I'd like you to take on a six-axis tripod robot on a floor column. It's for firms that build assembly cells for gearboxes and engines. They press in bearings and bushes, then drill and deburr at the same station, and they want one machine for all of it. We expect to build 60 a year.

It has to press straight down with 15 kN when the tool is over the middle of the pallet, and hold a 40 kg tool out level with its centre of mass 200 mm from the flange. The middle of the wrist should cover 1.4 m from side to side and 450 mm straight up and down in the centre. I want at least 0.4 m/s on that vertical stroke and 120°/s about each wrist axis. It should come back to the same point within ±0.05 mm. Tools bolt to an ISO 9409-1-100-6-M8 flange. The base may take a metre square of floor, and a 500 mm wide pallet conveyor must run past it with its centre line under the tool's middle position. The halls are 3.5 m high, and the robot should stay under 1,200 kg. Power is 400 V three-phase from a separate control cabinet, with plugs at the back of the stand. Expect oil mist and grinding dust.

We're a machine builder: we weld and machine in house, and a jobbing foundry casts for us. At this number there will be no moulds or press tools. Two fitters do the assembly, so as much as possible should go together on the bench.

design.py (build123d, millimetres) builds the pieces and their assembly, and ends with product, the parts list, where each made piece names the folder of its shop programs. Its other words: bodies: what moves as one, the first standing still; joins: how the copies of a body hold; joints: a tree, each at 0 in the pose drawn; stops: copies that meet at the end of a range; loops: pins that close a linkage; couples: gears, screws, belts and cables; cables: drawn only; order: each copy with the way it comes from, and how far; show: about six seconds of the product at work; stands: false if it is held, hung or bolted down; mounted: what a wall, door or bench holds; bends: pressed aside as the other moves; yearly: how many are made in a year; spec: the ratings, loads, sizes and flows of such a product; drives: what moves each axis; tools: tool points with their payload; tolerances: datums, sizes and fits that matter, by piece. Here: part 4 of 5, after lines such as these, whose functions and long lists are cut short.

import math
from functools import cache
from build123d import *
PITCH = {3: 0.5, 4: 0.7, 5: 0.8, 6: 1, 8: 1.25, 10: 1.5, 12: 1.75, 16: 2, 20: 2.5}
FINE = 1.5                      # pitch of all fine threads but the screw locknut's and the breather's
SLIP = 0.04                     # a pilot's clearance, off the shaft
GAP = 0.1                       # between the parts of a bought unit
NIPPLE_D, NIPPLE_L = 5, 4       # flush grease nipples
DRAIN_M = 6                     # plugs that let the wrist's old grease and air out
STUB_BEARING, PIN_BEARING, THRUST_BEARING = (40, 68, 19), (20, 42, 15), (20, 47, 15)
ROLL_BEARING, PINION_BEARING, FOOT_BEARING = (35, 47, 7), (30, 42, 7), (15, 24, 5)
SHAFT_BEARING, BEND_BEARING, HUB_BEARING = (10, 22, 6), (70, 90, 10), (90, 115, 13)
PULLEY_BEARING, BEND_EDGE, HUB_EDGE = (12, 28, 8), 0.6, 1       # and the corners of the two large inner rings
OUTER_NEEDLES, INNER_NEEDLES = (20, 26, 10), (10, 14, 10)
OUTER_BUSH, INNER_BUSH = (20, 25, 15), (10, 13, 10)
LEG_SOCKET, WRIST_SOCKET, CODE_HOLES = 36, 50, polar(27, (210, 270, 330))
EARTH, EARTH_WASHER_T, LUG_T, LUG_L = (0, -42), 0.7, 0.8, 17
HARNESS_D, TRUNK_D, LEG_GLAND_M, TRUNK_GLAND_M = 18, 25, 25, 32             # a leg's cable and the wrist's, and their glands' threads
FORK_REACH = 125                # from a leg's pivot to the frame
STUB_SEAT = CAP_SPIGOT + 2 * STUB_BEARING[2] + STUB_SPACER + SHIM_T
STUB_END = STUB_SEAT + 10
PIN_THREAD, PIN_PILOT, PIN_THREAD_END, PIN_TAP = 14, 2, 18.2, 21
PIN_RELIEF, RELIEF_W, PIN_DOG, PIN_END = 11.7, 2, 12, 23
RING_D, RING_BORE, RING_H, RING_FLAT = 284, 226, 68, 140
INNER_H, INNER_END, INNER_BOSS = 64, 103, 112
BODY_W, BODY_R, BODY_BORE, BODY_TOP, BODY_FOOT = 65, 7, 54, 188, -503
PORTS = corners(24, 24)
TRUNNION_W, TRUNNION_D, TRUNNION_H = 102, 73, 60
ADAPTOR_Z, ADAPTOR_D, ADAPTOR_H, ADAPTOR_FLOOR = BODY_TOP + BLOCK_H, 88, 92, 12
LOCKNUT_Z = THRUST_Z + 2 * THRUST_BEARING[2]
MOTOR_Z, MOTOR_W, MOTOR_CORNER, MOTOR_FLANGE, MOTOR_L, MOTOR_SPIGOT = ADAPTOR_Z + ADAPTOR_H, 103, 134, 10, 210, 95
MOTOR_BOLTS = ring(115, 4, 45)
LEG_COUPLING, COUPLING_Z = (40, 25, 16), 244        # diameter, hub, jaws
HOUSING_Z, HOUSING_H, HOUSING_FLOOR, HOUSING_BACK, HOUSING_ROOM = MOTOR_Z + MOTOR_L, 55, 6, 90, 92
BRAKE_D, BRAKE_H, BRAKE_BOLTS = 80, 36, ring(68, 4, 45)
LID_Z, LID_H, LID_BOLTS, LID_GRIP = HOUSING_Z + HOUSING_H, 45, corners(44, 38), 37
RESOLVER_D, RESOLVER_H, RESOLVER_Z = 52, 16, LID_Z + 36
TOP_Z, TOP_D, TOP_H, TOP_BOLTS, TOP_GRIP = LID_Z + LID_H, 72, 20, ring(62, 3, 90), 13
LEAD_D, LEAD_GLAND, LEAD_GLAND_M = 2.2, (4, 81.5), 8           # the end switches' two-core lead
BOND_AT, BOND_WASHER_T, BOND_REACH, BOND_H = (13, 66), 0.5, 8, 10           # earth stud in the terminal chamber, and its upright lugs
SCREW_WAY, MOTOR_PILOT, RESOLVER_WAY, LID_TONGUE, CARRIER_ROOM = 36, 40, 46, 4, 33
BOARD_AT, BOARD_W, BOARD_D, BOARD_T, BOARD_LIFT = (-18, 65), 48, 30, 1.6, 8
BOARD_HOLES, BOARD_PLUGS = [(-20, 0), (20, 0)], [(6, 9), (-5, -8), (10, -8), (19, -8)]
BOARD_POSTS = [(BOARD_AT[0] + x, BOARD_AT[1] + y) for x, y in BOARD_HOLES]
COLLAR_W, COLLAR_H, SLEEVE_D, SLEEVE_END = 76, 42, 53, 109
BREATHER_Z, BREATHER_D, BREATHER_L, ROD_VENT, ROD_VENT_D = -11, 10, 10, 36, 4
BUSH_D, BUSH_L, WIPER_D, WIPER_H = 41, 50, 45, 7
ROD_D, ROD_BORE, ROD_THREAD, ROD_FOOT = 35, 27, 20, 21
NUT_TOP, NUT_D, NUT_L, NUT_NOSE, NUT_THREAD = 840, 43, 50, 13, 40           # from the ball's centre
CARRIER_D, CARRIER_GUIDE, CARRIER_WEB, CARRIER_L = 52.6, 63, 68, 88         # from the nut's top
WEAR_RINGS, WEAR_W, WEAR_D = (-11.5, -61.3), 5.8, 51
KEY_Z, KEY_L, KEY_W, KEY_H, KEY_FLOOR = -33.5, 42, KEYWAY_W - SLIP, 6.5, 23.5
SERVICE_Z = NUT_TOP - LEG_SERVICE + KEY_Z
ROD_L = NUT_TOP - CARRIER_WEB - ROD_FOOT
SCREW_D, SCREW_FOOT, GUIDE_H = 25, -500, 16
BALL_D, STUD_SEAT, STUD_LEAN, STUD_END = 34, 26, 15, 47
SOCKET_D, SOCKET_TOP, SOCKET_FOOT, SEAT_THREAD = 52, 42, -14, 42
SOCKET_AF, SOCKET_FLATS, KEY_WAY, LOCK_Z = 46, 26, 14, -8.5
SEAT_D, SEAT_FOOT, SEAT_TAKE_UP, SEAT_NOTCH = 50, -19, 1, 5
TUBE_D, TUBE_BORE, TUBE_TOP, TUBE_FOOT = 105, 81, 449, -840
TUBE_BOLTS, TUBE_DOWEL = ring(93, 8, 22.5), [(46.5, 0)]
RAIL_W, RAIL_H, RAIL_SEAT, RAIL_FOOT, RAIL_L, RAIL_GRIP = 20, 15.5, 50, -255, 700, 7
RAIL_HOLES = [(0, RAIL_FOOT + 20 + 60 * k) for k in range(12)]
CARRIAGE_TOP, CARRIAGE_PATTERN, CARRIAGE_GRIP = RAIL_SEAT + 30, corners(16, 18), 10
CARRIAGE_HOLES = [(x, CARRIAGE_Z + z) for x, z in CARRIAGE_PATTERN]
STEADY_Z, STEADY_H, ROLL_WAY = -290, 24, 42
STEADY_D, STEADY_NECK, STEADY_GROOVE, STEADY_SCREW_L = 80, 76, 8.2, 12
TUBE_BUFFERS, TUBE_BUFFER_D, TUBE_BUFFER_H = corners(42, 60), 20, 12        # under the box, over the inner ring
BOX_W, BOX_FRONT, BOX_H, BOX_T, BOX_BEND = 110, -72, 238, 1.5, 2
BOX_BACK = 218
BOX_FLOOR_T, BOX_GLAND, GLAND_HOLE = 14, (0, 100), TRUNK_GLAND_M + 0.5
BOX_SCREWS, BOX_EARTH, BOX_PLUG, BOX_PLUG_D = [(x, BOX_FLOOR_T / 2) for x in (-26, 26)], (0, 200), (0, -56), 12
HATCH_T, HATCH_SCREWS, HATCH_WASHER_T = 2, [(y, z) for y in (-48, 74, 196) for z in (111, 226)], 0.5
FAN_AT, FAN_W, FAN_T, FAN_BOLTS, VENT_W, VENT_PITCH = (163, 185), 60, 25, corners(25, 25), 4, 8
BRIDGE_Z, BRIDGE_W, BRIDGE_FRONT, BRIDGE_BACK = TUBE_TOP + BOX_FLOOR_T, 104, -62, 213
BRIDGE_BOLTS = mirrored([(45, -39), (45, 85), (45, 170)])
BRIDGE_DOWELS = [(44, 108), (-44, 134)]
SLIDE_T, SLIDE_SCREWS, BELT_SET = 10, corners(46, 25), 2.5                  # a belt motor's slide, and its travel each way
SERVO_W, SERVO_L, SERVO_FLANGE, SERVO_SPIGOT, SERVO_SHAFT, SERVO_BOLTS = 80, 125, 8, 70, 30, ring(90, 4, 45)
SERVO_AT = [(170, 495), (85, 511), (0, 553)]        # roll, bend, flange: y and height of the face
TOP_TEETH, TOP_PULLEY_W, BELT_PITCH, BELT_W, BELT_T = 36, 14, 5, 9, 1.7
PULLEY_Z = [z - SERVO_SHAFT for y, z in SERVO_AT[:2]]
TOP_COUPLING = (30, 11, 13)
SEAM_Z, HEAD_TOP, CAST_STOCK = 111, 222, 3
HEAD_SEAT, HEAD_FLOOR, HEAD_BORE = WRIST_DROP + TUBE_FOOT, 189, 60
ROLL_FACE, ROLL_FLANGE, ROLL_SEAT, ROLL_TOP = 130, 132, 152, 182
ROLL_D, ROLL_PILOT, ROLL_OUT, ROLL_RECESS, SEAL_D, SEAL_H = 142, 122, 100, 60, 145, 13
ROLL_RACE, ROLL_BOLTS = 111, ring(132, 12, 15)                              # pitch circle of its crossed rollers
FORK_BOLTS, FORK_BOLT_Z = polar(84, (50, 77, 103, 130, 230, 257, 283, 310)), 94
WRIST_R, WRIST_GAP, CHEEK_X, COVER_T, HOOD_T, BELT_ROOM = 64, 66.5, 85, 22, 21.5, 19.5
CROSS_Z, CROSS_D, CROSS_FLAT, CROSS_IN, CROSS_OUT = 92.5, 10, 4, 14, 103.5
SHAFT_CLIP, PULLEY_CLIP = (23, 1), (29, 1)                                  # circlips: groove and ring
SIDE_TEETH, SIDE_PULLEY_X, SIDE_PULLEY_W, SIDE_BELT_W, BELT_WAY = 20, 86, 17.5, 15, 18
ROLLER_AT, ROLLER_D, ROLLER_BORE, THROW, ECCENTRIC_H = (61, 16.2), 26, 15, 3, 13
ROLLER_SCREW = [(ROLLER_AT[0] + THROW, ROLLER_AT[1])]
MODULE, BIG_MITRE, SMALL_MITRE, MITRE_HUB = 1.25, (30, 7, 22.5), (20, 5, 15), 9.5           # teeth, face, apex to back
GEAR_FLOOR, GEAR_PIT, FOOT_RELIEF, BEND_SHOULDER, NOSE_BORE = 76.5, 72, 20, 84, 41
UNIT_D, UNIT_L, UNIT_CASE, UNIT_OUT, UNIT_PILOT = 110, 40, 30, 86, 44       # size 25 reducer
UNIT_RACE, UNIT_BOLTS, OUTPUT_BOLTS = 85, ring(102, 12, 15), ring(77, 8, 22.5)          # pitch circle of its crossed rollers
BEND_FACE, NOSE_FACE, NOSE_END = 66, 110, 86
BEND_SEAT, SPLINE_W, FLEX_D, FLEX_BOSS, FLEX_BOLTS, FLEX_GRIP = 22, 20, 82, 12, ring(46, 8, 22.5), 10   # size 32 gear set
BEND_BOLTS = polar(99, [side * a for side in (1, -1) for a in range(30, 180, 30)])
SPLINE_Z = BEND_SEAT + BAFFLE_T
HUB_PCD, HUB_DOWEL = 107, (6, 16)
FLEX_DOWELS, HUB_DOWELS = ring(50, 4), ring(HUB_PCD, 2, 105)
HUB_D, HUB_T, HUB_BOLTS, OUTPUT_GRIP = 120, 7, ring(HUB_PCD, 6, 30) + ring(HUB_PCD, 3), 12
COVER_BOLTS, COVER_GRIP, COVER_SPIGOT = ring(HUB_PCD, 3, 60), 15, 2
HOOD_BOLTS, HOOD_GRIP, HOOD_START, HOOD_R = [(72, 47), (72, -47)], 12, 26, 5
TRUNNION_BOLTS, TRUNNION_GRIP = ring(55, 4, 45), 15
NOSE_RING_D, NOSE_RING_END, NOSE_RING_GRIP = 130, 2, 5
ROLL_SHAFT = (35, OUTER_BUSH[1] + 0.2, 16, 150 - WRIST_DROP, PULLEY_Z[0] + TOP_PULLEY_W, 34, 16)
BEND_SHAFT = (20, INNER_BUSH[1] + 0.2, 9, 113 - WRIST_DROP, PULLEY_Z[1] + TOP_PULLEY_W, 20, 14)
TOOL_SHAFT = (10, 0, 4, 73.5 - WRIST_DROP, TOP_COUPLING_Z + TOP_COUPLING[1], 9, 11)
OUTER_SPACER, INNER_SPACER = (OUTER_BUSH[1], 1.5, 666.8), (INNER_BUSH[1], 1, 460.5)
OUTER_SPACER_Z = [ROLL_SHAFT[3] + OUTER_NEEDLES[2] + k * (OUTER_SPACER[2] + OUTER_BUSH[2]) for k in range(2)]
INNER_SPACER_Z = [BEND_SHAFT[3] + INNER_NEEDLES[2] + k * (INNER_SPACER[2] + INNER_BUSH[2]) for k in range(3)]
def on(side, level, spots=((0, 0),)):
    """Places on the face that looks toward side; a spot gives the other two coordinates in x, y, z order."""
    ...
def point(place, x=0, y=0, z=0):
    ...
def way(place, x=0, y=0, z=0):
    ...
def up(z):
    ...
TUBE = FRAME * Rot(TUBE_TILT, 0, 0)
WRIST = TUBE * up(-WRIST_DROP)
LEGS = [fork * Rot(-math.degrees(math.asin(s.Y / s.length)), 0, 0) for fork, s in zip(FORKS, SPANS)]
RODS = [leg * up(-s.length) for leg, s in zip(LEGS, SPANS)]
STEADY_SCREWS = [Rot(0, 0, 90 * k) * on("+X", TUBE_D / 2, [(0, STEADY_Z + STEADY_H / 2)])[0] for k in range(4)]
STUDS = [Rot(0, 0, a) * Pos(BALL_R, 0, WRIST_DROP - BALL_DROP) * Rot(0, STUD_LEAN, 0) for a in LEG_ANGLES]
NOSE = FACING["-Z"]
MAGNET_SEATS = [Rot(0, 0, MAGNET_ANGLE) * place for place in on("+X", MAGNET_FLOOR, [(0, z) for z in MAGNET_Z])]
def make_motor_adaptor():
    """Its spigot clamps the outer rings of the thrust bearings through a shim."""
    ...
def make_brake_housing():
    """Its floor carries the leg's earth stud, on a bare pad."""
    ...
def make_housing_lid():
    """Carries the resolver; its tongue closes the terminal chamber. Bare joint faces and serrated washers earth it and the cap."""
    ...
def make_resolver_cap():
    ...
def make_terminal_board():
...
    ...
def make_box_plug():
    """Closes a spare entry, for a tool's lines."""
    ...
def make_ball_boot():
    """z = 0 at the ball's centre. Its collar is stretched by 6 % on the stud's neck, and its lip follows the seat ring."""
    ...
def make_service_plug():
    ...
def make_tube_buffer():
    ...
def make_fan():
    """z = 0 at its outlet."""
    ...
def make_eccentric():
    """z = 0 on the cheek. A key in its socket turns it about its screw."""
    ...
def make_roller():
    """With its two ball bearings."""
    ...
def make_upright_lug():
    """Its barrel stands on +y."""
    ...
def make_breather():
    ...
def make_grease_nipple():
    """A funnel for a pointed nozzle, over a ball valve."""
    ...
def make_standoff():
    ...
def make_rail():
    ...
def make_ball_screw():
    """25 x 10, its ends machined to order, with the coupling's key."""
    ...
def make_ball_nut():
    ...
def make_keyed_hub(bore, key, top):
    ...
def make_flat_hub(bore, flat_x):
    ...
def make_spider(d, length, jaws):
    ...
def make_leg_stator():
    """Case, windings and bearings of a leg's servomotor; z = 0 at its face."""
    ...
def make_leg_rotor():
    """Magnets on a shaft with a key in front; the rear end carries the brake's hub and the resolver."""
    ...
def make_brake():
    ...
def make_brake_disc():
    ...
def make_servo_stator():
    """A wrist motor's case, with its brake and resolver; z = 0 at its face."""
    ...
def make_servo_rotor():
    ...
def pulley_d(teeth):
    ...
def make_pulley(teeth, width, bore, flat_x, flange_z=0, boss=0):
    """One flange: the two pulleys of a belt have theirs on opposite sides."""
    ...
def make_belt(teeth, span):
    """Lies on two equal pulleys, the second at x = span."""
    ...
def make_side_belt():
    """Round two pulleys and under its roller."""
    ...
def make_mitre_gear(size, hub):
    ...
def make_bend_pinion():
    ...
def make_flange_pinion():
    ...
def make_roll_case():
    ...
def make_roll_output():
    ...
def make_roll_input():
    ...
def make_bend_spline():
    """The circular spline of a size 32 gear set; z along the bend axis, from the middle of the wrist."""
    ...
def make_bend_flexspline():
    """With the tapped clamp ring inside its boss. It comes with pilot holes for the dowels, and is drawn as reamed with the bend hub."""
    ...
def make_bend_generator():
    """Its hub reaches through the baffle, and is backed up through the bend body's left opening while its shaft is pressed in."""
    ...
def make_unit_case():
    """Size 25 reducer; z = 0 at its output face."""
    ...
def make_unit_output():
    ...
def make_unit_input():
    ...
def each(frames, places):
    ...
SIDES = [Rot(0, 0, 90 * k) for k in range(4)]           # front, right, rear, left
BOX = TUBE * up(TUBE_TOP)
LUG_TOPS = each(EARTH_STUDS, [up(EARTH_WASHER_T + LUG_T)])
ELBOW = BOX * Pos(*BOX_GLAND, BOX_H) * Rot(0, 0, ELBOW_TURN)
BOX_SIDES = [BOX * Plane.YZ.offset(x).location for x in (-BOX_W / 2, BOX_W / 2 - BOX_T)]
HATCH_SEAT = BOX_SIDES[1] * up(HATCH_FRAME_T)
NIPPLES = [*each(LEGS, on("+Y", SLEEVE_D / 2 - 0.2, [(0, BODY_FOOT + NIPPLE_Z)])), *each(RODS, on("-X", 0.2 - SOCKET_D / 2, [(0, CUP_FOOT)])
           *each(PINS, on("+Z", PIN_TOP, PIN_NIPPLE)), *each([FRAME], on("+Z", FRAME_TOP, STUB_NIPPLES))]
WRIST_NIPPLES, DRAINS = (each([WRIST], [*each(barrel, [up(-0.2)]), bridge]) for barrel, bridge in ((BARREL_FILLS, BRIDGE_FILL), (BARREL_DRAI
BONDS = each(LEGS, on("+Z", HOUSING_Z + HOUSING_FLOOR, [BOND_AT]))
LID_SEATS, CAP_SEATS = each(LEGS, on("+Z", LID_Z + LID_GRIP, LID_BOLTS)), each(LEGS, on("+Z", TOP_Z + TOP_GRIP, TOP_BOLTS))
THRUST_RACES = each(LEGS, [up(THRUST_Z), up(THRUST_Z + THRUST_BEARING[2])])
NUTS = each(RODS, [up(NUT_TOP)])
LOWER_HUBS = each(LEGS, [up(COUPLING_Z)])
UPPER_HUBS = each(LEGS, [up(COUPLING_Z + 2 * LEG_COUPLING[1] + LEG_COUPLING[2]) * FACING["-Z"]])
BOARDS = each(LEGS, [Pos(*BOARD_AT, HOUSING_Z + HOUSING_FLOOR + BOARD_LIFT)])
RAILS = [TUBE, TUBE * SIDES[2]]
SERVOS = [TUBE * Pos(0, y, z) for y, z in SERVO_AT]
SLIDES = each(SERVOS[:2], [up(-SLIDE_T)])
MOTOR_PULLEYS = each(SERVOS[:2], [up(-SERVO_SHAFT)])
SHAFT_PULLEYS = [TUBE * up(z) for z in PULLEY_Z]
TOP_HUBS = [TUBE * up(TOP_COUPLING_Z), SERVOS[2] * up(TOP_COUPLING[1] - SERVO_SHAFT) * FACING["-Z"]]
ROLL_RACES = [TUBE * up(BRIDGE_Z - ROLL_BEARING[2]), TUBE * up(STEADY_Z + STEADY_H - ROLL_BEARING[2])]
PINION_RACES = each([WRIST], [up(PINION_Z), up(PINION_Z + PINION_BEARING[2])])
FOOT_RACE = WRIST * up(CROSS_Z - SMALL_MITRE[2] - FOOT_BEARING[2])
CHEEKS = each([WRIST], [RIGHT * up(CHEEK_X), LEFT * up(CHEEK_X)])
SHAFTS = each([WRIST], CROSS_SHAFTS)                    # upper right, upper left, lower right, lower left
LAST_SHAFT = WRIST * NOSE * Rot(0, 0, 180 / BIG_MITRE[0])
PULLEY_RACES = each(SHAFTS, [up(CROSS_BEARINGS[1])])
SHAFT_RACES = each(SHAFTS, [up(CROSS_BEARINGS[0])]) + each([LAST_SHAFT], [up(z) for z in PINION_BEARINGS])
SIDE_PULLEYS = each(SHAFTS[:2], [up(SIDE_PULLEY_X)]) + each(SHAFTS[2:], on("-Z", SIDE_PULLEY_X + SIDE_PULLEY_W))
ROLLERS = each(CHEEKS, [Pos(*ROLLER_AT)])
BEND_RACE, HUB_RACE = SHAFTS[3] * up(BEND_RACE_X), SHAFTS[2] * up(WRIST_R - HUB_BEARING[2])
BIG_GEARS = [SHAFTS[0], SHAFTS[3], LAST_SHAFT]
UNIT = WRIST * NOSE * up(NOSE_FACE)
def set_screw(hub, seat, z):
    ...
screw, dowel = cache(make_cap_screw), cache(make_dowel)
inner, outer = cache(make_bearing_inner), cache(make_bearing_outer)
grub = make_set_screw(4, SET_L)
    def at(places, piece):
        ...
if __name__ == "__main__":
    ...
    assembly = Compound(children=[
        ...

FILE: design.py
        *at(THRUST_RACES, outer(*THRUST_BEARING)),  # Thrust bearing outer
        *at(each(LEGS, [up(LOCKNUT_Z)]), make_shim(37, THRUST_BEARING[1])),  # Thrust shim
        *at(LEGS, make_ball_screw()),  # Ball screw
        *at(each(LEGS, [up(LOCKNUT_Z)]), make_locknut(20, 32, 26, 8)),  # Screw locknut
        *at(each(LEGS, [up(SCREW_FOOT - GUIDE_H)]), make_tip_guide()),  # Tip guide
        *at(each(LEGS, on("-Z", SCREW_FOOT - GUIDE_H)), make_washer(10.5, 20, 2)),  # Tip washer
        *at(each(LEGS, on("-Z", SCREW_FOOT - GUIDE_H - 2)), make_nut(10, 16, 8.4, 3)),  # Tip nut
        *at(LOWER_HUBS, make_keyed_hub(15, 5, 9.5)),  # Screw hub
        *at(LOWER_HUBS, make_spider(*LEG_COUPLING)),  # Leg spider
        *at(UPPER_HUBS, make_keyed_hub(19, 6, 12)),  # Motor hub
        *at([set_screw(hub, 9.5, LEG_COUPLING[1] / 2) for hub in LOWER_HUBS] + [set_screw(hub, 12, LEG_COUPLING[1] / 2) for hub in UPPER_HUBS], grub),  # Hub set screw
        *at(each(LEGS, [up(ADAPTOR_Z)]), make_motor_adaptor()),  # Motor adaptor
        *at(each(LEGS, on("+Z", ADAPTOR_Z + ADAPTOR_FLOOR, PORTS)), screw(6, 80)),  # Adaptor screw
        *at(each(LEGS, [up(MOTOR_Z)]), make_leg_stator()),  # Leg motor stator
        *at(each(LEGS, [up(MOTOR_Z)]), make_leg_rotor()),  # Leg motor rotor
        *at(each(LEGS, on("+Z", MOTOR_Z + MOTOR_FLANGE, MOTOR_BOLTS)), screw(8, 20)),  # Motor screw
        *at(each(LEGS, [up(HOUSING_Z)]), make_brake_housing()),  # Brake housing
        *at(each(LEGS, on("-Z", HOUSING_Z, [LEAD_GLAND])), make_lead_gland()),  # Lead gland
        *at(BONDS + LID_SEATS + CAP_SEATS, make_washer(4.3, 7, BOND_WASHER_T)),  # Bond washer
        *at(each(BONDS, [up(BOND_WASHER_T), up(BOND_WASHER_T + LUG_T) * SIDES[2]]), make_upright_lug()),  # Bond lug
        *at(each(BONDS, [up(BOND_WASHER_T + 2 * LUG_T)]), screw(4, 8)),  # Bond screw
        *at(each(LEGS, [up(HOUSING_Z + HOUSING_FLOOR)]), make_brake()),  # Brake
        *at(each(LEGS, [up(HOUSING_Z + HOUSING_FLOOR)]), make_brake_disc()),  # Brake disc
        *at(each(LEGS, on("+Z", HOUSING_Z + HOUSING_FLOOR + BRAKE_H, BRAKE_BOLTS)), screw(5, 50)),  # Brake screw
        *at(each(LEGS, on("+Z", HOUSING_Z + HOUSING_FLOOR, BOARD_POSTS)), make_standoff()),  # Board post
        *at(BOARDS, make_terminal_board()),  # Terminal board
        *at(each(BOARDS, on("+Z", BOARD_T, BOARD_HOLES)), screw(3, 6)),  # Board screw
        *at(each(LEGS, [up(LID_Z)]), make_housing_lid()),  # Housing lid
        *at(each(LID_SEATS, [up(BOND_WASHER_T)]), screw(4, 45)),  # Lid screw
        *at(each(LEGS, [up(RESOLVER_Z)]), make_washer(32 + GAP, RESOLVER_D - SLIP, RESOLVER_H)),  # Resolver stator
        *at(each(LEGS, [up(RESOLVER_Z)]), make_washer(10, 32, RESOLVER_H)),  # Resolver rotor
        *at(each(LEGS, [up(RESOLVER_Z + RESOLVER_H)]), make_nut(8, 13, 4)),  # Resolver nut
        *at(each(LEGS, [up(RESOLVER_Z + RESOLVER_H)]), make_shim(42, RESOLVER_D)),  # Resolver shim
        *at(each(LEGS, [up(TOP_Z)]), make_resolver_cap()),  # Resolver cap
        *at(each(CAP_SEATS, [up(BOND_WASHER_T)]), screw(4, 20)),  # Resolver cap screw
        *at(each(LEGS, [up(BODY_FOOT)]), make_end_collar()),  # End collar
        *at(each(LEGS, [up(BODY_FOOT - CARRIER_ROOM)]), make_foot_buffer()),  # Foot buffer
        *at(each(LEGS, on("-Z", BODY_FOOT - COLLAR_H, PORTS)), screw(6, 60)),  # Collar screw
        *at(each(LEGS, [up(BODY_FOOT - SLEEVE_END + WIPER_H)]), make_rod_bush()),  # Rod bush
        *at(each(LEGS, [up(BODY_FOOT - SLEEVE_END)]), make_lip_seal(ROD_D, WIPER_D, WIPER_H)),  # Wiper
        *at(NIPPLES, make_grease_nipple()),  # Grease nipple
        *at(each(LEGS, on("+X", BODY_W / 2, [(0, SERVICE_Z)])), make_service_plug()),  # Service plug
        *at(each(LEGS, on("+Y", COLLAR_W / 2, [(0, BODY_FOOT + BREATHER_Z)])), make_breather()),  # Breather
        *at(NUTS, make_ball_nut()),  # Ball nut
        *at(NUTS, make_nut_carrier()),  # Nut carrier
        *at(each(NUTS, MAGNET_SEATS), make_magnet()),  # Magnet
        *at(each(NUTS, [up(z + 0.1) for z in WEAR_RINGS]), make_circlip(WEAR_D, BODY_BORE - 0.1, WEAR_W - 0.2)),  # Wear ring
        *at(each(NUTS, [*on("+Y", KEY_FLOOR, [(0, KEY_Z)]), *on("-Y", -KEY_FLOOR, [(0, KEY_Z)])]), make_guide_key()),  # Guide key
        *at(each(RODS, [up(ROD_FOOT)]), make_rod()),  # Rod
        *at(RODS, make_ball_socket()),  # Ball socket
        *at(RODS, make_ball_cup()),  # Ball cup
        *at(RODS, make_seat_ring()),  # Seat ring
        *at([set_screw(rod, SEAT_THREAD / 2, LOCK_Z) for rod in RODS], grub),  # Seat lock
        *at(each([WRIST], STUDS), make_ball_boot()),  # Ball boot
        *at(each([WRIST], STUDS), make_ball_stud()),  # Ball stud
        # centre tube and top box
        TUBE * make_centre_tube(),  # Centre tube-1
        *at(RAILS, make_rail()),  # Rail
        *at(each(RAILS, on("+Y", RAIL_SEAT + RAIL_GRIP, RAIL_HOLES)), screw(5, 16)),  # Rail screw
        TUBE * up(STEADY_Z) * make_shaft_steady(),  # Shaft steady-1
        *at(each(each([TUBE], STEADY_SCREWS), [up((STEADY_NECK - TUBE_D) / 2 + STEADY_SCREW_L)]), make_set_screw(8, STEADY_SCREW_L)),  # Steady screw
        *at(ROLL_RACES, inner(*ROLL_BEARING)),  # Roll shaft bearing inner
        *at(ROLL_RACES, outer(*ROLL_BEARING)),  # Roll shaft bearing outer
        *at(each([TUBE], [*on("+Z", TUBE_TOP - 9, TUBE_DOWEL), *on("-Z", TUBE_FOOT + 9, TUBE_DOWEL)]), dowel(6, 18)),  # Tube dowel
        BOX * make_box_floor(),  # Box floor-1
        *at(each([BOX], on("+Z", 7, TUBE_BOLTS)), screw(6, 20)),  # Floor screw
        *at(each([BOX], on("-Z", 0, TUBE_BUFFERS)), make_tube_buffer()),  # Tube buffer
        TUBE * up(BRIDGE_Z) * make_motor_bridge(),  # Motor bridge-1
        *at(each([BOX], on("-Z", 7, BRIDGE_BOLTS)), screw(6, 20)),  # Bridge screw
        *at(each([BOX], on("+Z", BOX_FLOOR_T - 9, BRIDGE_DOWELS)), dowel(6, 18)),  # Bridge dowel
        *at(SLIDES, make_motor_slide()),  # Motor slide
        *at(each(SLIDES, on("+Z", SLIDE_T, SLIDE_SCREWS)), make_washer(5.3, 10, 1)),  # Slide washer
        *at(each(SLIDES, on("+Z", SLIDE_T + 1, SLIDE_SCREWS)), screw(5, 20)),  # Slide screw
        *at(SERVOS, make_servo_stator()),  # Wrist motor stator
        *at(SERVOS, make_servo_rotor()),  # Wrist motor rotor
        *at(each(SERVOS, on("+Z", SERVO_FLANGE, SERVO_BOLTS)), screw(6, 16)),  # Wrist motor screw
        *at(MOTOR_PULLEYS, make_pulley(TOP_TEETH, TOP_PULLEY_W, 14, 6, TOP_PULLEY_W - 1)),  # Motor pulley
        SHAFT_PULLEYS[0] * make_pulley(TOP_TEETH, TOP_PULLEY_W, ROLL_SHAFT[0], ROLL_SHAFT[2], boss=PULLEY_Z[0] - BRIDGE_Z),  # Roll pulley-1
        SHAFT_PULLEYS[1] * make_pulley(TOP_TEETH, TOP_PULLEY_W, BEND_SHAFT[0], BEND_SHAFT[2]),  # Bend pulley-1
        *at([set_screw(hub, seat, TOP_PULLEY_W / 2) for hub, seat in zip(MOTOR_PULLEYS + SHAFT_PULLEYS, (6, 6, ROLL_SHAFT[2], BEND_SHAFT[2]))], grub),  # Top set screw
        SHAFT_PULLEYS[0] * up(TOP_PULLEY_W / 2) * SIDES[1] * make_belt(TOP_TEETH, SERVO_AT[0][0]),  # Roll belt-1
        SHAFT_PULLEYS[1] * up(TOP_PULLEY_W / 2) * SIDES[1] * make_belt(TOP_TEETH, SERVO_AT[1][0]),  # Bend belt-1
        TOP_HUBS[0] * make_flat_hub(TOOL_SHAFT[0], TOOL_SHAFT[2]),  # Shaft hub-1
        TOP_HUBS[0] * make_spider(*TOP_COUPLING),  # Top spider-1
        TOP_HUBS[1] * make_flat_hub(14, 6),  # Servo hub-1
        *at([set_screw(hub, seat, TOP_COUPLING[1] / 2) for hub, seat in zip(TOP_HUBS, (TOOL_SHAFT[2], 6))], grub),  # Top set screw
        TUBE * up(ROLL_SHAFT[3]) * make_roll_shaft(),  # Roll shaft-1
        TUBE * up(BEND_SHAFT[3]) * make_bend_shaft(),  # Bend shaft-1
        TUBE * up(TOOL_SHAFT[3]) * make_flange_shaft(),  # Flange shaft-1
        *at(each([TUBE], [up(ROLL_SHAFT[4] - OUTER_NEEDLES[2]), up(ROLL_SHAFT[3])]), make_sleeve_bearing(*OUTER_NEEDLES)),  # Outer needle bearing
        *at(each([TUBE], [up(BEND_SHAFT[4] - INNER_NEEDLES[2]), up(BEND_SHAFT[3])]), make_sleeve_bearing(*INNER_NEEDLES)),  # Inner needle bearing
        *at([TUBE * up(z) for z in OUTER_SPACER_Z], make_outer_spacer()),  # Outer spacer
        *at([TUBE * up(z) for z in INNER_SPACER_Z], make_inner_spacer()),  # Inner spacer
        TUBE * up(OUTER_SPACER_Z[0] + OUTER_SPACER[2]) * make_sleeve_bearing(*OUTER_BUSH),  # Outer bush-1
        *at([TUBE * up(z + INNER_SPACER[2]) for z in INNER_SPACER_Z[:2]], make_sleeve_bearing(*INNER_BUSH)),  # Inner bush
        BOX * make_box_wrap(),  # Box wrap-1
        BOX_SIDES[0] * make_box_side(),  # Box side-1
        BOX_SIDES[1] * make_hatch_frame(),  # Hatch frame-1
        *at(each([BOX], [*on("-Y", BOX_FRONT, BOX_SCREWS), *on("+Y", BOX_BACK, BOX_SCREWS)]), make_button_screw(4, 8)),  # Box screw
        BOX * on("-Y", BOX_FRONT, [BOX_EARTH])[0] * make_button_screw(6, 12),  # Box earth screw-1
        LUG_TOPS[-1] * make_nut(6, 10, 5.2),  # Earth nut-1
        BOX * Pos(*BOX_PLUG, BOX_H) * make_box_plug(),  # Box plug-1
        ELBOW * make_elbow_gland(TRUNK_GLAND_M, 36, TRUNK_D),  # Elbow gland-1
        ELBOW * on("-Z", -BOX_T)[0] * make_nut(TRUNK_GLAND_M, 38, 5),  # Gland nut-1
        HATCH_SEAT * make_hatch(),  # Hatch-1
        *at(each([HATCH_SEAT], on("+Z", HATCH_T, HATCH_SCREWS)), make_washer(4.3, 8, HATCH_WASHER_T)),  # Hatch washer
        *at(each([HATCH_SEAT], on("+Z", HATCH_T + HATCH_WASHER_T, HATCH_SCREWS)), make_button_screw(4, 8)),  # Hatch screw
        HATCH_SEAT * on("-Z", 0, [FAN_AT])[0] * make_fan(),  # Fan-1
        *at(each([HATCH_SEAT * Pos(*FAN_AT)], on("+Z", HATCH_T, FAN_BOLTS)), make_button_screw(4, 8)),  # Fan screw
        # head and wrist
        WRIST * make_head(),  # Head-1
        *at(each([WRIST], on("-Z", HEAD_FLOOR, TUBE_BOLTS)), screw(6, 25)),  # Head screw
        WRIST * make_roll_case(),  # Roll reducer case-1
        WRIST * make_roll_output(),  # Roll reducer output-1
        WRIST * make_roll_input(),  # Roll reducer input-1

        *at(each([WRIST], on("-Z", ROLL_FLANGE, ROLL_BOLTS)), screw(5, 30)),  # Roll reducer screw
        WRIST * up(SEAM_Z + 2) * make_lip_seal(ROLL_OUT - SLIP, SEAL_D, SEAL_H),  # Roll seal-1
        WRIST * make_input_housing(),  # Input housing-1
        *at(PINION_RACES, inner(*PINION_BEARING)),  # Pinion bearing inner
        *at(PINION_RACES, outer(*PINION_BEARING)),  # Pinion bearing outer
        WRIST * up(CROSS_Z) * make_bend_pinion(),  # Bend pinion-1
        PINION_RACES[1] * up(PINION_BEARING[2]) * make_circlip(28.6, 33, 1),  # Pinion circlip-1
        WRIST * make_wrist_fork(),  # Wrist fork-1
        *at(WRIST_NIPPLES, make_grease_nipple()),  # Wrist nipple
        *at(DRAINS, make_set_screw(DRAIN_M, DRAIN_M)),  # Drain plug
        *at(each([WRIST], on("-Z", FORK_BOLT_Z, FORK_BOLTS)), screw(6, 50)),  # Fork screw
        FOOT_RACE * inner(*FOOT_BEARING),  # Foot bearing inner-1
        FOOT_RACE * outer(*FOOT_BEARING),  # Foot bearing outer-1
        WRIST * up(CROSS_Z) * NOSE * make_flange_pinion(),  # Flange pinion-1
        *at(SHAFTS, make_cross_shaft()),  # Cross shaft
        *at(SHAFT_RACES, inner(*SHAFT_BEARING)),  # Shaft bearing inner
        *at(SHAFT_RACES, outer(*SHAFT_BEARING)),  # Shaft bearing outer
        *at(PULLEY_RACES, inner(*PULLEY_BEARING)),  # Pulley bearing inner
        *at(PULLEY_RACES, outer(*PULLEY_BEARING)),  # Pulley bearing outer
        *at(each(PULLEY_RACES, [up(PULLEY_BEARING[2])]), make_circlip(25, *PULLEY_CLIP)),  # Pulley circlip
        SHAFT_RACES[-1] * up(SHAFT_BEARING[2]) * make_circlip(19, *SHAFT_CLIP),  # Shaft circlip-1
        *at(BIG_GEARS, make_mitre_gear(BIG_MITRE, 24)),  # Mitre gear
        SHAFTS[1] * make_mitre_gear(SMALL_MITRE, 18),  # Small mitre gear-1
        *at(BIG_GEARS, make_gear_spacer()),  # Gear spacer
        SHAFTS[1] * make_small_gear_spacer(),  # Small gear spacer-1
        *at([set_screw(gear, CROSS_FLAT, BIG_MITRE[2] + MITRE_HUB / 2) for gear in BIG_GEARS] + [set_screw(SHAFTS[1], CROSS_FLAT, SMALL_MITRE[2] + MITRE_HUB / 2)], grub),  # Gear set screw
        *at(SIDE_PULLEYS, make_pulley(SIDE_TEETH, SIDE_PULLEY_W, CROSS_D, CROSS_FLAT)),  # Side pulley
        *at([set_screw(shaft, CROSS_FLAT, SIDE_PULLEY_X + SIDE_PULLEY_W / 2) for shaft in SHAFTS], grub),  # Side set screw
        *at(each(SHAFTS[2:], [up(SIDE_PULLEY_X + SIDE_PULLEY_W / 2)]), make_side_belt()),  # Side belt
        *at(ROLLERS, make_eccentric()),  # Eccentric
        *at(ROLLERS, make_roller()),  # Roller
        *at(each(CHEEKS, on("+Z", ECCENTRIC_H, ROLLER_SCREW)), screw(5, 20)),  # Roller screw
        WRIST * make_bend_body(),  # Bend body-1
        SHAFTS[2] * make_gear_baffle(),  # Gear baffle-1
        SHAFTS[2] * make_bend_spline(),  # Bend spline-1
        SHAFTS[2] * make_bend_flexspline(),  # Bend flexspline-1
        SHAFTS[2] * make_bend_generator(),  # Bend generator-1
        *at(each([SHAFTS[2]], on("+Z", SPLINE_Z + SPLINE_W, BEND_BOLTS)), screw(5, 30)),  # Bend reducer screw
        HUB_RACE * inner(*HUB_BEARING, HUB_EDGE),  # Hub bearing inner-1
        HUB_RACE * outer(*HUB_BEARING),  # Hub bearing outer-1
        SHAFTS[2] * make_bend_hub(),  # Bend hub-1
        *at(each([SHAFTS[2]], on("+Z", BEND_FACE - HUB_DOWEL[1] / 2, FLEX_DOWELS) + on("-Z", CHEEK_X, HUB_DOWELS)), dowel(*HUB_DOWEL)),  # Hub dowel
        *at(each(CHEEKS[:1], on("+Z", 0, HUB_BOLTS)), make_countersunk_screw(16)),  # Hub screw
        *at(each([SHAFTS[2]], on("+Z", BEND_FACE + FLEX_GRIP, FLEX_BOLTS)), screw(6, 20)),  # Flexspline screw
        SHAFTS[3] * make_bend_trunnion(),  # Bend trunnion-1
        *at(each(SHAFTS[3:], on("+Z", WRIST_R + TRUNNION_GRIP, TRUNNION_BOLTS)), screw(5, 25)),  # Trunnion screw
        BEND_RACE * inner(*BEND_BEARING, BEND_EDGE),  # Bend bearing inner-1
        BEND_RACE * outer(*BEND_BEARING),  # Bend bearing outer-1
        BEND_RACE * up(BEND_BEARING[2]) * make_shim(BEND_SHOULDER, BEND_BEARING[1]),  # Bend shim-1
        *at(CHEEKS, make_side_cover()),  # Side cover
        *at(each(CHEEKS, on("+Z", COVER_GRIP, COVER_BOLTS)), screw(5, 20)),  # Cover screw
        *at(CHEEKS, make_belt_hood()),  # Belt hood
        *at(each(CHEEKS, on("+Z", HOOD_GRIP, HOOD_BOLTS)), screw(4, 20)),  # Hood screw
        LAST_SHAFT * make_pinion_shaft(),  # Pinion shaft-1
        LAST_SHAFT * make_pinion_sleeve(),  # Pinion sleeve-1
        UNIT * make_unit_case(),  # Reducer case-1
        UNIT * make_unit_output(),  # Reducer output-1
        LAST_SHAFT * up(NOSE_FACE) * make_unit_input(),  # Reducer input-1
        UNIT * make_nose_ring(),  # Nose ring-1
        *at(each([UNIT], on("+Z", UNIT_CASE - UNIT_L + NOSE_RING_GRIP, UNIT_BOLTS)), screw(4, 45)),  # Nose screw
        UNIT * make_tool_flange(),  # Tool flange-1
        *at(each([UNIT], on("+Z", OUTPUT_GRIP, OUTPUT_BOLTS)), screw(5, 20)),  # Output screw
    ])


# ================================================================ the product
WHITE, BLACK, DARK, STEEL = "#eef1ea paint", "#17161a paint", "blackened steel", "steel"
GREY = "#33383c paint"
S235, S355, C45, CRMO, ALU, IRON = "mild steel S235", "structural steel S355", "steel C45", "alloy steel 42CrMo4", "aluminium 6061-T6", "ductile iron"
SHAFTING = "hardened shaft steel"


def thread(male, d, pitch, place, z0, z1):
    return {"male": male, "d": d, "pitch": pitch, "from": point(place, z=z0), "to": point(place, z=z1)}


def taps(places, m, depth, pitch=None):
    return [thread(False, m, pitch or PITCH[m], place, 0, -depth) for place in places]


def pin_taps(places, depth):
    return [thread(False, PIN_THREAD, FINE, place, -PIN_PILOT, -depth) for place in places]


HERE = Location()
# name: material, finish
MADE = {
    **dict.fromkeys(("Floor plate", "Plinth wall", "Plinth post", "Plinth top"), (S235, BLACK)),
    **dict.fromkeys(("Pedestal foot", "Pedestal front", "Pedestal side", "Pedestal rear", "Pedestal deck", "Pedestal band", "Pedestal door",
                     "Connector plate", "Column front", "Column right", "Column rear", "Column left", "Column foot", "Diaphragm", "Column lid"), (S235, WHITE)),
    **dict.fromkeys(("Frame flange", "Gimbal bracket", "Outer ring", "Inner ring"), (S355, WHITE)),
    **dict.fromkeys(("Frame", "Head", "Wrist fork", "Bend body"), (IRON, WHITE)),
    **dict.fromkeys(("Cross shaft", "Pinion shaft"), (CRMO, STEEL)),
    **dict.fromkeys(("Stub spacer", "Nut carrier", "Input housing", "Bend hub", "Bend trunnion", "Pinion sleeve", "Gear spacer",
                     "Small gear spacer"), (C45, STEEL)),
    **dict.fromkeys(("Trunnion collar", "Nose ring", "Tool flange"), (C45, DARK)),
    **dict.fromkeys(("Bearing block", "Motor adaptor", "End collar", "Resolver cap", "Side cover"), (ALU, BLACK)),
    **dict.fromkeys(("Brake housing", "Housing lid"), (ALU, GREY)),
    **dict.fromkeys(("Shaft steady", "Motor bridge", "Motor slide", "Outer spacer", "Inner spacer"), (ALU, "aluminium")),
    **dict.fromkeys(("Roll shaft", "Bend shaft", "Flange shaft"), (SHAFTING, STEEL)),
    **dict.fromkeys(("Rod bush", "Ball cup", "Seat ring"), ("phosphor bronze", "bronze")),
    **dict.fromkeys(("Guide key", "Tip guide"), ("acetal (POM)", "white plastic")),
    **dict.fromkeys(("Top buffer", "Foot buffer"), ("TPU", "black rubber")),
    **dict.fromkeys(("Box wrap", "Box side", "Hatch frame", "Hatch"), ("steel DC01", GREY)),
    "Stub cap": (C45, WHITE), "Pivot pin": (CRMO, WHITE), "Leg body": ("aluminium 6063-T6", BLACK), "Rod": (SHAFTING, DARK), "Ball socket": (CRMO, DARK),
    "Ball stud": ("case-hardening steel 16MnCr5", DARK), "Centre tube": (S355, BLACK), "Box floor": (ALU, GREY), "Belt hood": (ALU, WHITE),
    "Leg fork": (CRMO, WHITE), "Fitting plate": (S235, STEEL), "Terminal board": ("FR4", "green plastic"), "Gear baffle": ("steel DC01", STEEL),
}
# Every screw and made thread but the earth studs and the seat rings is set with a medium threadlocker, which is not listed as a join
THREADS = {
    "Leg fork": [thread(True, STUB_BEARING[0], FINE, on("+Y", FORK_REACH)[0], STUB_END, STUB_SEAT - 1)],
    "Pivot pin": [thread(True, PIN_THREAD, FINE, HERE, -PIN_PILOT - RELIEF_W, -PIN_THREAD_END)],
    "Trunnion collar": pin_taps([*on("+X", TRUNNION_W / 2), *on("-X", -TRUNNION_W / 2)], (TRUNNION_W - BODY_W) / 2),
    "Outer ring": pin_taps([*on("+X", RING_FLAT), *on("-X", -RING_FLAT)], RING_FLAT - RING_BORE / 2),
    "Inner ring": pin_taps([*on("+Y", INNER_BOSS), *on("-Y", -INNER_BOSS)], PIN_TAP),
    "Ball stud": [thread(True, PIN_THREAD, FINE, HERE, -STUD_SEAT - PIN_PILOT - RELIEF_W, -STUD_END)],
    "Head": pin_taps(each(STUDS, [up(-STUD_SEAT)]), STUD_END - STUD_SEAT + 3),
    "Rod": [thread(True, ROD_D, FINE, HERE, 0, ROD_THREAD + 1), thread(True, ROD_D, FINE, HERE, ROD_L, ROD_L - ROD_THREAD - 1)],
    "Nut carrier": [thread(False, ROD_D, FINE, HERE, -CARRIER_L, -CARRIER_WEB - 3)],
    "Ball socket": [thread(False, ROD_D, FINE, HERE, SOCKET_TOP, ROD_FOOT + 3), thread(False, SEAT_THREAD, FINE, HERE, SOCKET_FOOT, -3)],
    "Seat ring": [thread(True, SEAT_THREAD, FINE, HERE, -0.5, SOCKET_FOOT - SEAT_TAKE_UP + 2.5)],
}
# Cap screws are of class 12.9; in the wrist M4 is tightened to 4.5 Nm, M5 to 9 and M6 to 15.
STANDARD = {
    "ISO4762 M3x6": ["Board screw"], "ISO4762 M4x8": ["Bond screw"], "ISO4762 M4x10": ["Clip screw"], "ISO4762 M4x20": ["Resolver cap screw", "Hood screw"],
    "ISO4762 M5x16": ["Carriage screw", "Rail screw"], "ISO4762 M5x20": ["Output screw", "Cover screw", "Slide screw", "Roller screw"],
    "ISO4762 M5x25": ["Trunnion screw"], "ISO4762 M5x30": ["Bend reducer screw", "Roll reducer screw"], "ISO4762 M5x50": ["Brake screw"],
    "ISO4762 M4x45": ["Lid screw", "Nose screw"], "ISO4762 M6x8": ["Earth screw"], "ISO4762 M6x16": ["Stub cap screw", "Wrist motor screw"],
    "ISO4762 M6x20": ["Floor screw", "Bridge screw", "Flexspline screw"],
    "ISO4762 M6x25": ["Head screw"], "ISO4762 M6x50": ["Fork screw"], "ISO4762 M6x60": ["Collar screw"], "ISO4762 M6x80": ["Adaptor screw"],
    "ISO4762 M8x20": ["Motor screw"], "ISO4762 M10x70": ["Bracket bolt"], "ISO4762 M12x30": ["Frame bolt"], "ISO4762 M16x50": ["Column bolt", "Flange bolt"],
    "ISO4762 M20x90": ["Foot bolt"], "ISO7380 M4x8": ["Box screw", "Hatch screw", "Fan screw"],
    "ISO7380 M6x12": ["Door screw", "Box earth screw"], "ISO7380 M6x16": ["Plate screw"], "ISO10642 M5x16": ["Column lid screw", "Hub screw"],
    "ISO4026 M4x5": ["Hub set screw", "Top set screw", "Gear set screw", "Side set screw", "Seat lock"], "ISO4026 M8x12": ["Steady screw"],
    "ISO4026 M16x35": ["Band screw"], "ISO2338 6x18": ["Tube dowel", "Bridge dowel"], "ISO2338 8x20": ["Bracket dowel"],
    "ISO2338 10x35": ["Flange dowel", "Frame dowel"], "ISO7089 M5": ["Slide washer"], "ISO7089 M10": ["Tip washer"], "ISO7040 M10": ["Tip nut"],
    "ISO4035 M8": ["Resolver nut"], "ISO4032 M6": ["Earth nut"], "ISO4026 M6x6": ["Drain plug"], "MAGNET 6x3": ["Magnet"],
}


def bought(name, grams, finish=STEEL, material="steel", threads=None, **more):
    return {"bought": name, "grams": grams, "finish": finish, "material": material, **({"threads": threads} if threads else {}), **more}


def bearing(piece, name, grams, rings=("inner", "outer")):
    """The balls go with the outer ring, taper rollers with the cone."""
    share = 0.65 if rings[0] == "cone" else 0.35
    return {f"{piece} {rings[0]}": bought(name, share * grams), f"{piece} {rings[1]}": bought(name, (1 - share) * grams)}


def set_tap(d, seat, z):
    return taps(on("+X", d / 2, [(0, z)]), 4, d / 2 - seat)


LEG_MOTOR = "AC servomotor, 105 frame, 400 V, 9.5 Nm, 22 Nm peak, 3000 rpm, 6.5 A, with thermal switch"
WRIST_MOTOR = "AC servomotor, 80 frame, 400 V 750 W, 2.4 Nm, 7.2 Nm peak, 4500 rpm, with 24 V brake and resolver"
BALL_SCREW = "ball screw 25 x 10, ground, with preloaded nut M40 x 1.5"
# Units of the hat type, whose crossed roller bearing lies outside the gear. The 15 kN press, 10 off centre, leaves a static safety of 3.5 at the flange
# and 7 at the roll; the payload tilts the flange's bearing with 224 Nm at the bend's peak.
ROLL_REDUCER = "strain wave reducer size 32, hat type, 100:1, hollow shaft, 178 Nm, with crossed roller bearing of pitch 111, C 38 kN, C0 65 kN, 580 Nm tilting"
REDUCER = "strain wave reducer size 25, hat type, 100:1, sealed, 87 Nm, with crossed roller bearing of pitch 85, C 22 kN, C0 36 kN, 258 Nm tilting"
GEAR_SET = "strain wave reducer component set size 32, 100:1, 178 Nm, 433 Nm peak"
TENSIONER = "eccentric belt tensioner, roller 26 x 17.5 on two ball bearings"
BRAKE, RESOLVER, GUIDE = "spring-applied brake 12 Nm, 24 V 14 W", "frameless resolver size 21", "linear roller guide size 20, preloaded, rail 700"
UNITS_BOUGHT = {
    "Leg motor stator": bought(LEG_MOTOR, 8200, BLACK, "aluminium", taps(on("+Z", MOTOR_L, BRAKE_BOLTS), 5, 12)),
    "Leg motor rotor": bought(LEG_MOTOR, 3000, threads=[thread(True, 8, PITCH[8], up(RESOLVER_Z - MOTOR_Z + RESOLVER_H), -1, 8)]),
    "Brake": bought(BRAKE, 950, "zinc steel"), "Brake disc": bought(BRAKE, 130),
    "Resolver stator": bought(RESOLVER, 130, "copper"), "Resolver rotor": bought(RESOLVER, 70),
    "Ball screw": bought(BALL_SCREW, 2700, threads=[thread(True, 20, 1, HERE, LOCKNUT_Z - 1, COUPLING_Z),
                                                    thread(True, 10, PITCH[10], up(SCREW_FOOT - GUIDE_H), 0, -16)]),
    "Ball nut": bought(BALL_SCREW, 420, threads=[thread(True, NUT_THREAD, FINE, HERE, -NUT_L, -NUT_L - NUT_NOSE)]),
    "Wrist motor stator": bought(WRIST_MOTOR, 2300, BLACK, "aluminium"), "Wrist motor rotor": bought(WRIST_MOTOR, 700),
    "Roll reducer case": bought(ROLL_REDUCER, 2300), "Roll reducer input": bought(ROLL_REDUCER, 500),
    "Roll reducer output": bought(ROLL_REDUCER, 1500, threads=taps(on("-Z", ROLL_FACE, FORK_BOLTS), 6, 17)),
    "Bend spline": bought(GEAR_SET, 520), "Bend generator": bought(GEAR_SET, 330),
    "Bend flexspline": bought(GEAR_SET, 270, threads=taps(on("+Z", BEND_FACE, FLEX_BOLTS), 6, FLEX_BOSS)),
    "Eccentric": bought(TENSIONER, 15), "Roller": bought(TENSIONER, 35),
    "Reducer case": bought(REDUCER, 1000), "Reducer input": bought(REDUCER, 250),
    "Reducer output": bought(REDUCER, 650, threads=taps(on("+Z", 0, OUTPUT_BOLTS), 5, 9.4)),
    "Rail": bought(GUIDE, 1450), "Carriage": bought(GUIDE, 400, threads=taps(on("+Y", CARRIAGE_TOP, CARRIAGE_HOLES), 5, 8)),
    **bearing("Stub bearing", "taper roller bearing 32008, 40 x 68 x 19, cup 14.5", 280, ("cone", "cup")),
    **bearing("Pin bearing", "taper roller bearing 32004, 20 x 42 x 15, cup 12", 100, ("cone", "cup")),
    **bearing("Thrust bearing", "angular contact ball bearing 60 deg, 20 x 47 x 15", 130),
    **bearing("Roll shaft bearing", "sealed ball bearing 6807, 35 x 47 x 7", 29),
    **bearing("Pinion bearing", "sealed ball bearing 6806 C3, 30 x 42 x 7", 25),
    **bearing("Foot bearing", "sealed ball bearing 6802 C3, 15 x 24 x 5", 7),
    **bearing("Shaft bearing", "sealed ball bearing 6900 C3, 10 x 22 x 6", 10),
    **bearing("Pulley bearing", "sealed ball bearing 6001 C3, 12 x 28 x 8", 22),
    **bearing("Bend bearing", "sealed ball bearing 6814, 70 x 90 x 10", 135),
    **bearing("Hub bearing", "sealed ball bearing 6818, 90 x 115 x 13", 280),
    "Outer needle bearing": bought("needle bearing HK2010", 12), "Inner needle bearing": bought("needle bearing HK1010", 4),
    "Outer bush": bought("oiled sintered bush ISO 2795, 20 x 25 x 15", 18, "bronze", "sintered bronze"),
    "Inner bush": bought("oiled sintered bush ISO 2795, 10 x 13 x 10", 4, "bronze", "sintered bronze"),
    "Stub locknut": bought("self-locking locknut M40 x 1.5", 80, DARK, threads=[thread(False, STUB_BEARING[0], FINE, HERE, 0, 9)]),
    "Screw locknut": bought("self-locking locknut M20 x 1", 25, DARK, threads=[thread(False, 20, 1, HERE, 0, 8)]),
    "Pin shim": bought("shim ring DIN 988, 20 x 28 x 0.5", 1.2), "Thrust shim": bought("shim ring DIN 988, 37 x 47 x 0.5", 2.5),
    "Resolver shim": bought("shim ring DIN 988, 42 x 52 x 0.5", 2.8), "Stub shim": bought("housing shim ring 60 x 68 x 0.5", 3),
    "Bend shim": bought("housing shim ring 84 x 90 x 0.5", 3),
    "Shaft circlip": bought("circlip DIN 472, 22 x 1", 1, DARK, flexible=True),
    "Pulley circlip": bought("light circlip for a 28 bore, 1 thick", 1.3, DARK, flexible=True),
    "Diamond pin": bought("hardened and ground diamond dowel pin, 8 x 20, shank p6", 7),
    "Hub dowel": bought("hardened dowel pin ISO 8734, 6 x 16", 3.5),
    "Pinion circlip": bought("light circlip for a 30 shaft, 1 thick", 2, DARK, flexible=True),
    "Screw hub": bought("jaw coupling hub size 19, bore 15", 75, "aluminium", "aluminium", set_tap(LEG_COUPLING[0], 9.5, LEG_COUPLING[1] / 2)),
    "Motor hub": bought("jaw coupling hub size 19, bore 19", 70, "aluminium", "aluminium", set_tap(LEG_COUPLING[0], 12, LEG_COUPLING[1] / 2)),
    "Shaft hub": bought("jaw coupling hub size 14, bore 10", 22, "aluminium", "aluminium", set_tap(TOP_COUPLING[0], TOOL_SHAFT[2], TOP_COUPLING[1] / 2)),
    "Servo hub": bought("jaw coupling hub size 14, bore 14", 20, "aluminium", "aluminium", set_tap(TOP_COUPLING[0], 6, TOP_COUPLING[1] / 2)),
    "Leg spider": bought("coupling spider size 19, 98 Shore A", 8, "red plastic", "TPU"),
    "Top spider": bought("coupling spider size 14, 98 Shore A", 4, "red plastic", "TPU"),
    "Motor pulley": bought("timing pulley HTD 5M, 36 teeth, bore 14", 85, "aluminium", "aluminium", set_tap(pulley_d(TOP_TEETH), 6, TOP_PULLEY_W / 2)),
    "Roll pulley": bought("timing pulley HTD 5M, 36 teeth, bore 35", 55, "aluminium", "aluminium",
                          set_tap(pulley_d(TOP_TEETH), ROLL_SHAFT[2], TOP_PULLEY_W / 2)),
    "Bend pulley": bought("timing pulley HTD 5M, 36 teeth, bore 20", 80, "aluminium", "aluminium",
                          set_tap(pulley_d(TOP_TEETH), BEND_SHAFT[2], TOP_PULLEY_W / 2)),
    "Side pulley": bought("timing pulley 5MGT, 20 teeth, bore 10", 80, threads=set_tap(pulley_d(SIDE_TEETH), CROSS_FLAT, SIDE_PULLEY_W / 2)),
    "Roll belt": bought("timing belt HTD 520-5M-9", 18, "black rubber", "rubber"),
    "Bend belt": bought("timing belt HTD 350-5M-9", 12, "black rubber", "rubber"),
    "Side belt": bought("timing belt 290-5MGT-15", 17, "black rubber", "rubber"),
    "Mitre gear": bought("hardened mitre gear, module 1.25, 30 teeth, bore 10", 70, threads=set_tap(24, CROSS_FLAT, BIG_MITRE[2] + MITRE_HUB / 2)),
    "Small mitre gear": bought("hardened mitre gear, module 1.25, 20 teeth, bore 10", 25, threads=set_tap(18, CROSS_FLAT, SMALL_MITRE[2] + MITRE_HUB / 2)),
    "Bend pinion": bought("hardened mitre gear, module 1.25, 30 teeth, bore 20, ground hub", 85),
    "Flange pinion": bought("hardened mitre gear, module 1.25, 20 teeth, bore 10, ground hub", 16),
    "Wiper": bought("rod wiper 35 x 45 x 7", 8, "black rubber", "rubber NBR"),
    "Roll seal": bought("shaft seal 100 x 145 x 13", 120, "black rubber", "rubber NBR"),
    "Stub seal": bought("shaft seal 50 x 62 x 7", 12, "black rubber", "rubber NBR"),
    "Pin seal": bought("shaft seal 20 x 28 x 4", 2, "black rubber", "rubber NBR"),
    "Pin O-ring": {"bought": "ORING 39x1.5", "finish": "black rubber", "material": "rubber NBR"},
    "Ball boot": bought("ball joint boot for a 20 neck", 2, "black rubber", "rubber NBR", flexible=True),
    "Tube buffer": bought("polyurethane buffer 20 x 12, 90 Shore A, with M6 stud", 9, "black rubber", "TPU", [thread(True, 6, PITCH[6], HERE, 0, -10)]),
    "Service plug": bought("push-in plug for an 8 hole", 0.3, "black plastic", "LDPE"),
    "Box plug": bought("blind grommet for a 12 hole", 0.6, "black rubber", "rubber NBR", flexible=True),
    "Fan": bought("fan 60 x 25, 24 V 3 W, 40 m3/h, with M4 inserts", 70, "black plastic", "PBT-GF30", taps(on("-Z", 0, FAN_BOLTS), 4, 10)),
    "Wear ring": bought("PTFE guide tape 5.6 x 1.5", 3, "#cdbf8a plastic", "PTFE", flexible=True),
    # The two eyes and a sling round the frame's neck lift the robot, 340 kg, off its column; the stand is moved on its own.
    "Lifting eye": bought("lifting eye bolt M12, 340 kg", 180, "zinc steel", threads=[thread(True, 12, PITCH[12], HERE, 0, -20)]),
    # The wrist's three gear rooms take one strain wave grease, NLGI 2: 40 g in the fork's bridge, 120 g round the barrel's mitre gears and 40 g in the
    # gear set. Every 6000 h it is pumped through with the drain plug out, and the axis is run before the plug goes back, so that no pressure stays.
    **dict.fromkeys(("Grease nipple", "Wrist nipple"),
                    bought("flush grease nipple DIN 3405 D, M5", 0.5, "zinc steel", threads=[thread(True, NIPPLE_D, PITCH[5], HERE, 0, -NIPPLE_L)])),
    "Breather": bought("flush sintered breather plug M10 x 1", 4, "bronze", "sintered bronze", [thread(True, BREATHER_D, 1, HERE, 0, -BREATHER_L)]),
    "Lid grommet": bought("oval rubber grommet for a slot 29 x 88 in 6 plate", 6, "black rubber", "rubber NBR", flexible=True),
    "Gland": bought("cable gland M25 x 1.5, for 18", 20, "black plastic", "PA6", [thread(True, LEG_GLAND_M, FINE, HERE, 0, -10)]),
    "Trunk gland": bought("cable gland M32 x 1.5, for 25", 30, "black plastic", "PA6", [thread(True, TRUNK_GLAND_M, FINE, HERE, 0, -10)]),
    "Elbow gland": bought("45 degree cable gland M32 x 1.5, for 25, with strain relief", 150, BLACK, "brass", [thread(True, TRUNK_GLAND_M, FINE, HERE, 0, -10)]),
    "Gland nut": bought("gland nut M32 x 1.5", 18, "brass", "brass", [thread(False, TRUNK_GLAND_M, FINE, HERE, 0, 5)]),
    "Lead gland": bought("cable gland M8, for 2 to 3", 2, "black plastic", "PA6", [thread(True, LEAD_GLAND_M, PITCH[8], HERE, 0, -HOUSING_FLOOR)]),
    "End switch": bought("latching magnetic cylinder switch for a 4 groove, 24 V 50 mA", 2, "black plastic", "PA6"),
    "Bond washer": bought("serrated safety washer M4, 7 outside", 0.1, "zinc steel"),
    "Bond lug": bought("crimped ring terminal lug M4, upright, 1.5 mm2", 0.8, "copper", "copper"),
    "Conduit clip": bought("rubber-lined steel cable clamp for 18", 25, DARK),
    "Socket": bought("hybrid inlet socket M36 with cable clamp, 4 contacts 630 V 30 A and 12 for signals", 130, "aluminium", "aluminium",
                     [thread(True, LEG_SOCKET, FINE, HERE, 0, -14)]),
    "Wrist socket": bought("hybrid inlet socket M50 with cable clamp, 13 contacts 630 V 16 A and 36 for signals", 240, "aluminium", "aluminium",
                           [thread(True, WRIST_SOCKET, FINE, HERE, 0, -14)]),
    "Socket nut": bought("jam nut M36 x 1.5", 14, "aluminium", "aluminium", [thread(False, LEG_SOCKET, FINE, HERE, 0, 6)]),
    "Wrist socket nut": bought("jam nut M50 x 1.5", 19, "aluminium", "aluminium", [thread(False, WRIST_SOCKET, FINE, HERE, 0, 6)]),
    "Coding pin": bought("coding pin 2.5 x 16", 0.2, "red plastic", "PA6"),
    "Hatch washer": bought("serrated lock washer DIN 6798 A, M4", 0.2, "zinc steel"),
    "Earth lug": bought("crimped ring terminal lug M6, 2.5 mm2", 1.5, "copper", "copper"),
    "Earth washer": bought("serrated lock washer DIN 6798 A, M6", 0.4, "zinc steel"),
    "Board post": bought("hexagon spacer M3 x 8, male and female", 2, "brass", "brass",
                         [thread(True, 3, PITCH[3], HERE, 0, -5), thread(False, 3, PITCH[3], HERE, BOARD_LIFT, BOARD_LIFT - 6)]),
}
PIECES = {
    **{name: {"folder": name.lower().replace(" ", "_"), "material": material, "finish": finish, **({"threads": THREADS[name]} if name in THREADS else {})}
       for name, (material, finish) in MADE.items()},
    **{name: {"bought": standard, "finish": DARK} for standard, names in STANDARD.items() for name in names},
    **UNITS_BOUGHT,
}


def copies(name, count=1, lot=0):
    """The names of the lot-th count copies of a piece."""
    return [f"{name}-{lot * count + k + 1}" for k in range(count)]


def of(lot, *names):
    """The copies that belong to one leg or shaft: a name for one, (name, count) for several."""
    return [copy for name in names for copy in copies(*((name, 1) if isinstance(name, str) else name), lot)]


def put(names, place=None, toward=(0, 0, 1), travel=100):
    names = [names] if isinstance(names, str) else names
    return {"put": names} if place is None else {"put": names, "from": way(place, *toward), "travel": travel}


def group(name, *steps):
    return {"group": name, "steps": list(steps)}


def wound(name):
    return {"put": [name], "in_place": "wound"}


def hinge(name, parent, child, place, axis=(0, 0, 1), span=None, **more):
    return {"name": name, "type": "hinge", "on": parent, "moves": child, "at": point(place), "axis": way(place, *axis),
            **({"range": span} if span else {}), **more}


X, Y, DOWN, LEFTWARD, FRONT = (1, 0, 0), (0, 1, 0), (0, 0, -1), (-1, 0, 0), (0, -1, 0)
UP = (0, 0, 1)
EARTH_PARTS = ("Earth washer", "Earth lug", "Earth screw")


def race(piece, *lots, rings=("inner", "outer")):
    return [f"{piece} {side}-{k + 1}" for k in lots for side in rings]


# ---------------------------------------------------------------- what moves as one
def pin_parts(j):
    """What turns with a pivot pin."""
    return of(j, "Pivot pin", "Pin shim", "Pin bearing cone", "Pin O-ring") + [f"Grease nipple-{j + 7}"]


def seat_parts(j):
    return of(j, "Pin bearing cup", "Pin seal")


def cross_rings(ring, *shafts):
    """The inner or outer rings of these cross shafts' bearings."""
    return race("Shaft bearing", *shafts, rings=[ring]) + race("Pulley bearing", *shafts, rings=[ring])


def bond_washers(k):
    """A leg's serrated washers: under its earth lugs, its lid's screws and its cap's screws."""
    washers = copies("Bond washer", len(BONDS + LID_SEATS + CAP_SEATS))
    return washers[k:k + 1], washers[3:][4 * k:4 * k + 4], washers[15:][3 * k:3 * k + 3]


BODIES = {
    "stand": [],
    "outer ring": ["Outer ring-1", *pin_parts(6), *pin_parts(7), *seat_parts(8), *seat_parts(9)],
    "inner ring": [*of(0, "Inner ring", "Fitting plate", ("Carriage", 2), ("Carriage screw", 8)), *pin_parts(8), *pin_parts(9)],
    "tube": [*of(5, *EARTH_PARTS), *of(6, *EARTH_PARTS), *of(7, *EARTH_PARTS[:2]),
             *of(0, "Centre tube", ("Rail", 2), ("Rail screw", 24), "Shaft steady", ("Steady screw", 4), ("Roll shaft bearing outer", 2), ("Tube dowel", 2),
                 "Box floor", ("Floor screw", 8), ("Tube buffer", 4), "Motor bridge", ("Bridge screw", 6), ("Bridge dowel", 2), ("Motor slide", 2),
                 ("Slide washer", 8), ("Slide screw", 8), ("Wrist motor stator", 3), ("Wrist motor screw", 12), "Roll belt", "Bend belt",
                 "Box wrap", "Box side", ("Box screw", 4), "Box earth screw", "Earth nut", "Box plug", "Elbow gland", "Gland nut",
                 "Hatch frame", "Hatch", ("Hatch washer", 6), ("Hatch screw", 6), "Fan", ("Fan screw", 4),
                 "Head", ("Head screw", 8), ("Ball stud", 3), ("Ball boot", 3), "Roll reducer case", ("Roll reducer screw", 12), "Roll seal")],
    "roll rotor": of(0, "Wrist motor rotor", "Motor pulley", "Top set screw"),
    "bend rotor": of(1, "Wrist motor rotor", "Motor pulley", "Top set screw"),
    "roll shaft": ["Top set screw-3", *of(0, "Roll shaft", "Roll pulley", ("Roll shaft bearing inner", 2), ("Outer needle bearing", 2),
                                          ("Outer spacer", 2), "Outer bush", "Roll reducer input")],
    "bend shaft": ["Top set screw-4", *of(0, "Bend shaft", "Bend pulley", ("Inner needle bearing", 2), ("Inner spacer", 3), ("Inner bush", 2), "Bend pinion",
                                          ("Pinion bearing inner", 2), "Pinion circlip")],
    "flange shaft": ["Wrist motor rotor-3", *of(2, ("Top set screw", 2)),
                     *of(0, "Flange shaft", "Shaft hub", "Top spider", "Servo hub", "Flange pinion", "Foot bearing inner")],
    "wrist": [*cross_rings("outer", 0, 1, 2), *of(2, "Wrist nipple", "Drain plug"),
              *of(0, "Wrist fork", "Roll reducer output", "Input housing", ("Pinion bearing outer", 2), ("Fork screw", 8), "Foot bearing outer",
                  ("Pulley circlip", 3), ("Side belt", 2), ("Eccentric", 2), ("Roller screw", 2), "Bend flexspline", ("Flexspline screw", 8), "Bend hub",
                  ("Hub dowel", 6), ("Hub screw", 9), "Hub bearing inner", "Bend bearing outer", "Bend shim", ("Side cover", 2), ("Cover screw", 6),
                  ("Belt hood", 2), ("Hood screw", 4))],
    "bend cross shaft": [*cross_rings("inner", 0), *of(0, "Cross shaft", "Side pulley", "Side set screw", "Mitre gear", "Gear spacer", "Gear set screw")],
    "flange cross shaft": ["Small mitre gear-1", "Small gear spacer-1", "Gear set screw-4", *cross_rings("inner", 1),
                           *of(1, "Cross shaft", "Side pulley", "Side set screw")],
    "bend roller": ["Roller-1"],
    "flange roller": ["Roller-2"],
    "bend input": ["Bend generator-1", *cross_rings("inner", 2), *of(2, "Cross shaft", "Side pulley", "Side set screw")],
    "bend body": ["Pulley circlip-4", "Shaft circlip-1", *cross_rings("outer", 3), *race("Shaft bearing", 4, 5, rings=["outer"]),
                  *of(0, "Bend body", ("Wrist nipple", 2), ("Drain plug", 2), "Gear baffle", "Bend spline", ("Bend reducer screw", 10), "Hub bearing outer",
                      "Bend trunnion", ("Trunnion screw", 4), "Bend bearing inner", "Pinion sleeve", "Reducer case", "Nose ring", ("Nose screw", 12))],
    "flange idler": [*of(1, "Mitre gear", "Gear spacer", "Gear set screw"), *cross_rings("inner", 3), *of(3, "Cross shaft", "Side pulley", "Side set screw")],
    "flange input": [*of(2, "Mitre gear", "Gear spacer", "Gear set screw"), *race("Shaft bearing", 4, 5, rings=["inner"]), "Pinion shaft-1", "Reducer input-1"],
    "flange": of(0, "Tool flange", "Reducer output", ("Output screw", 8)),
}
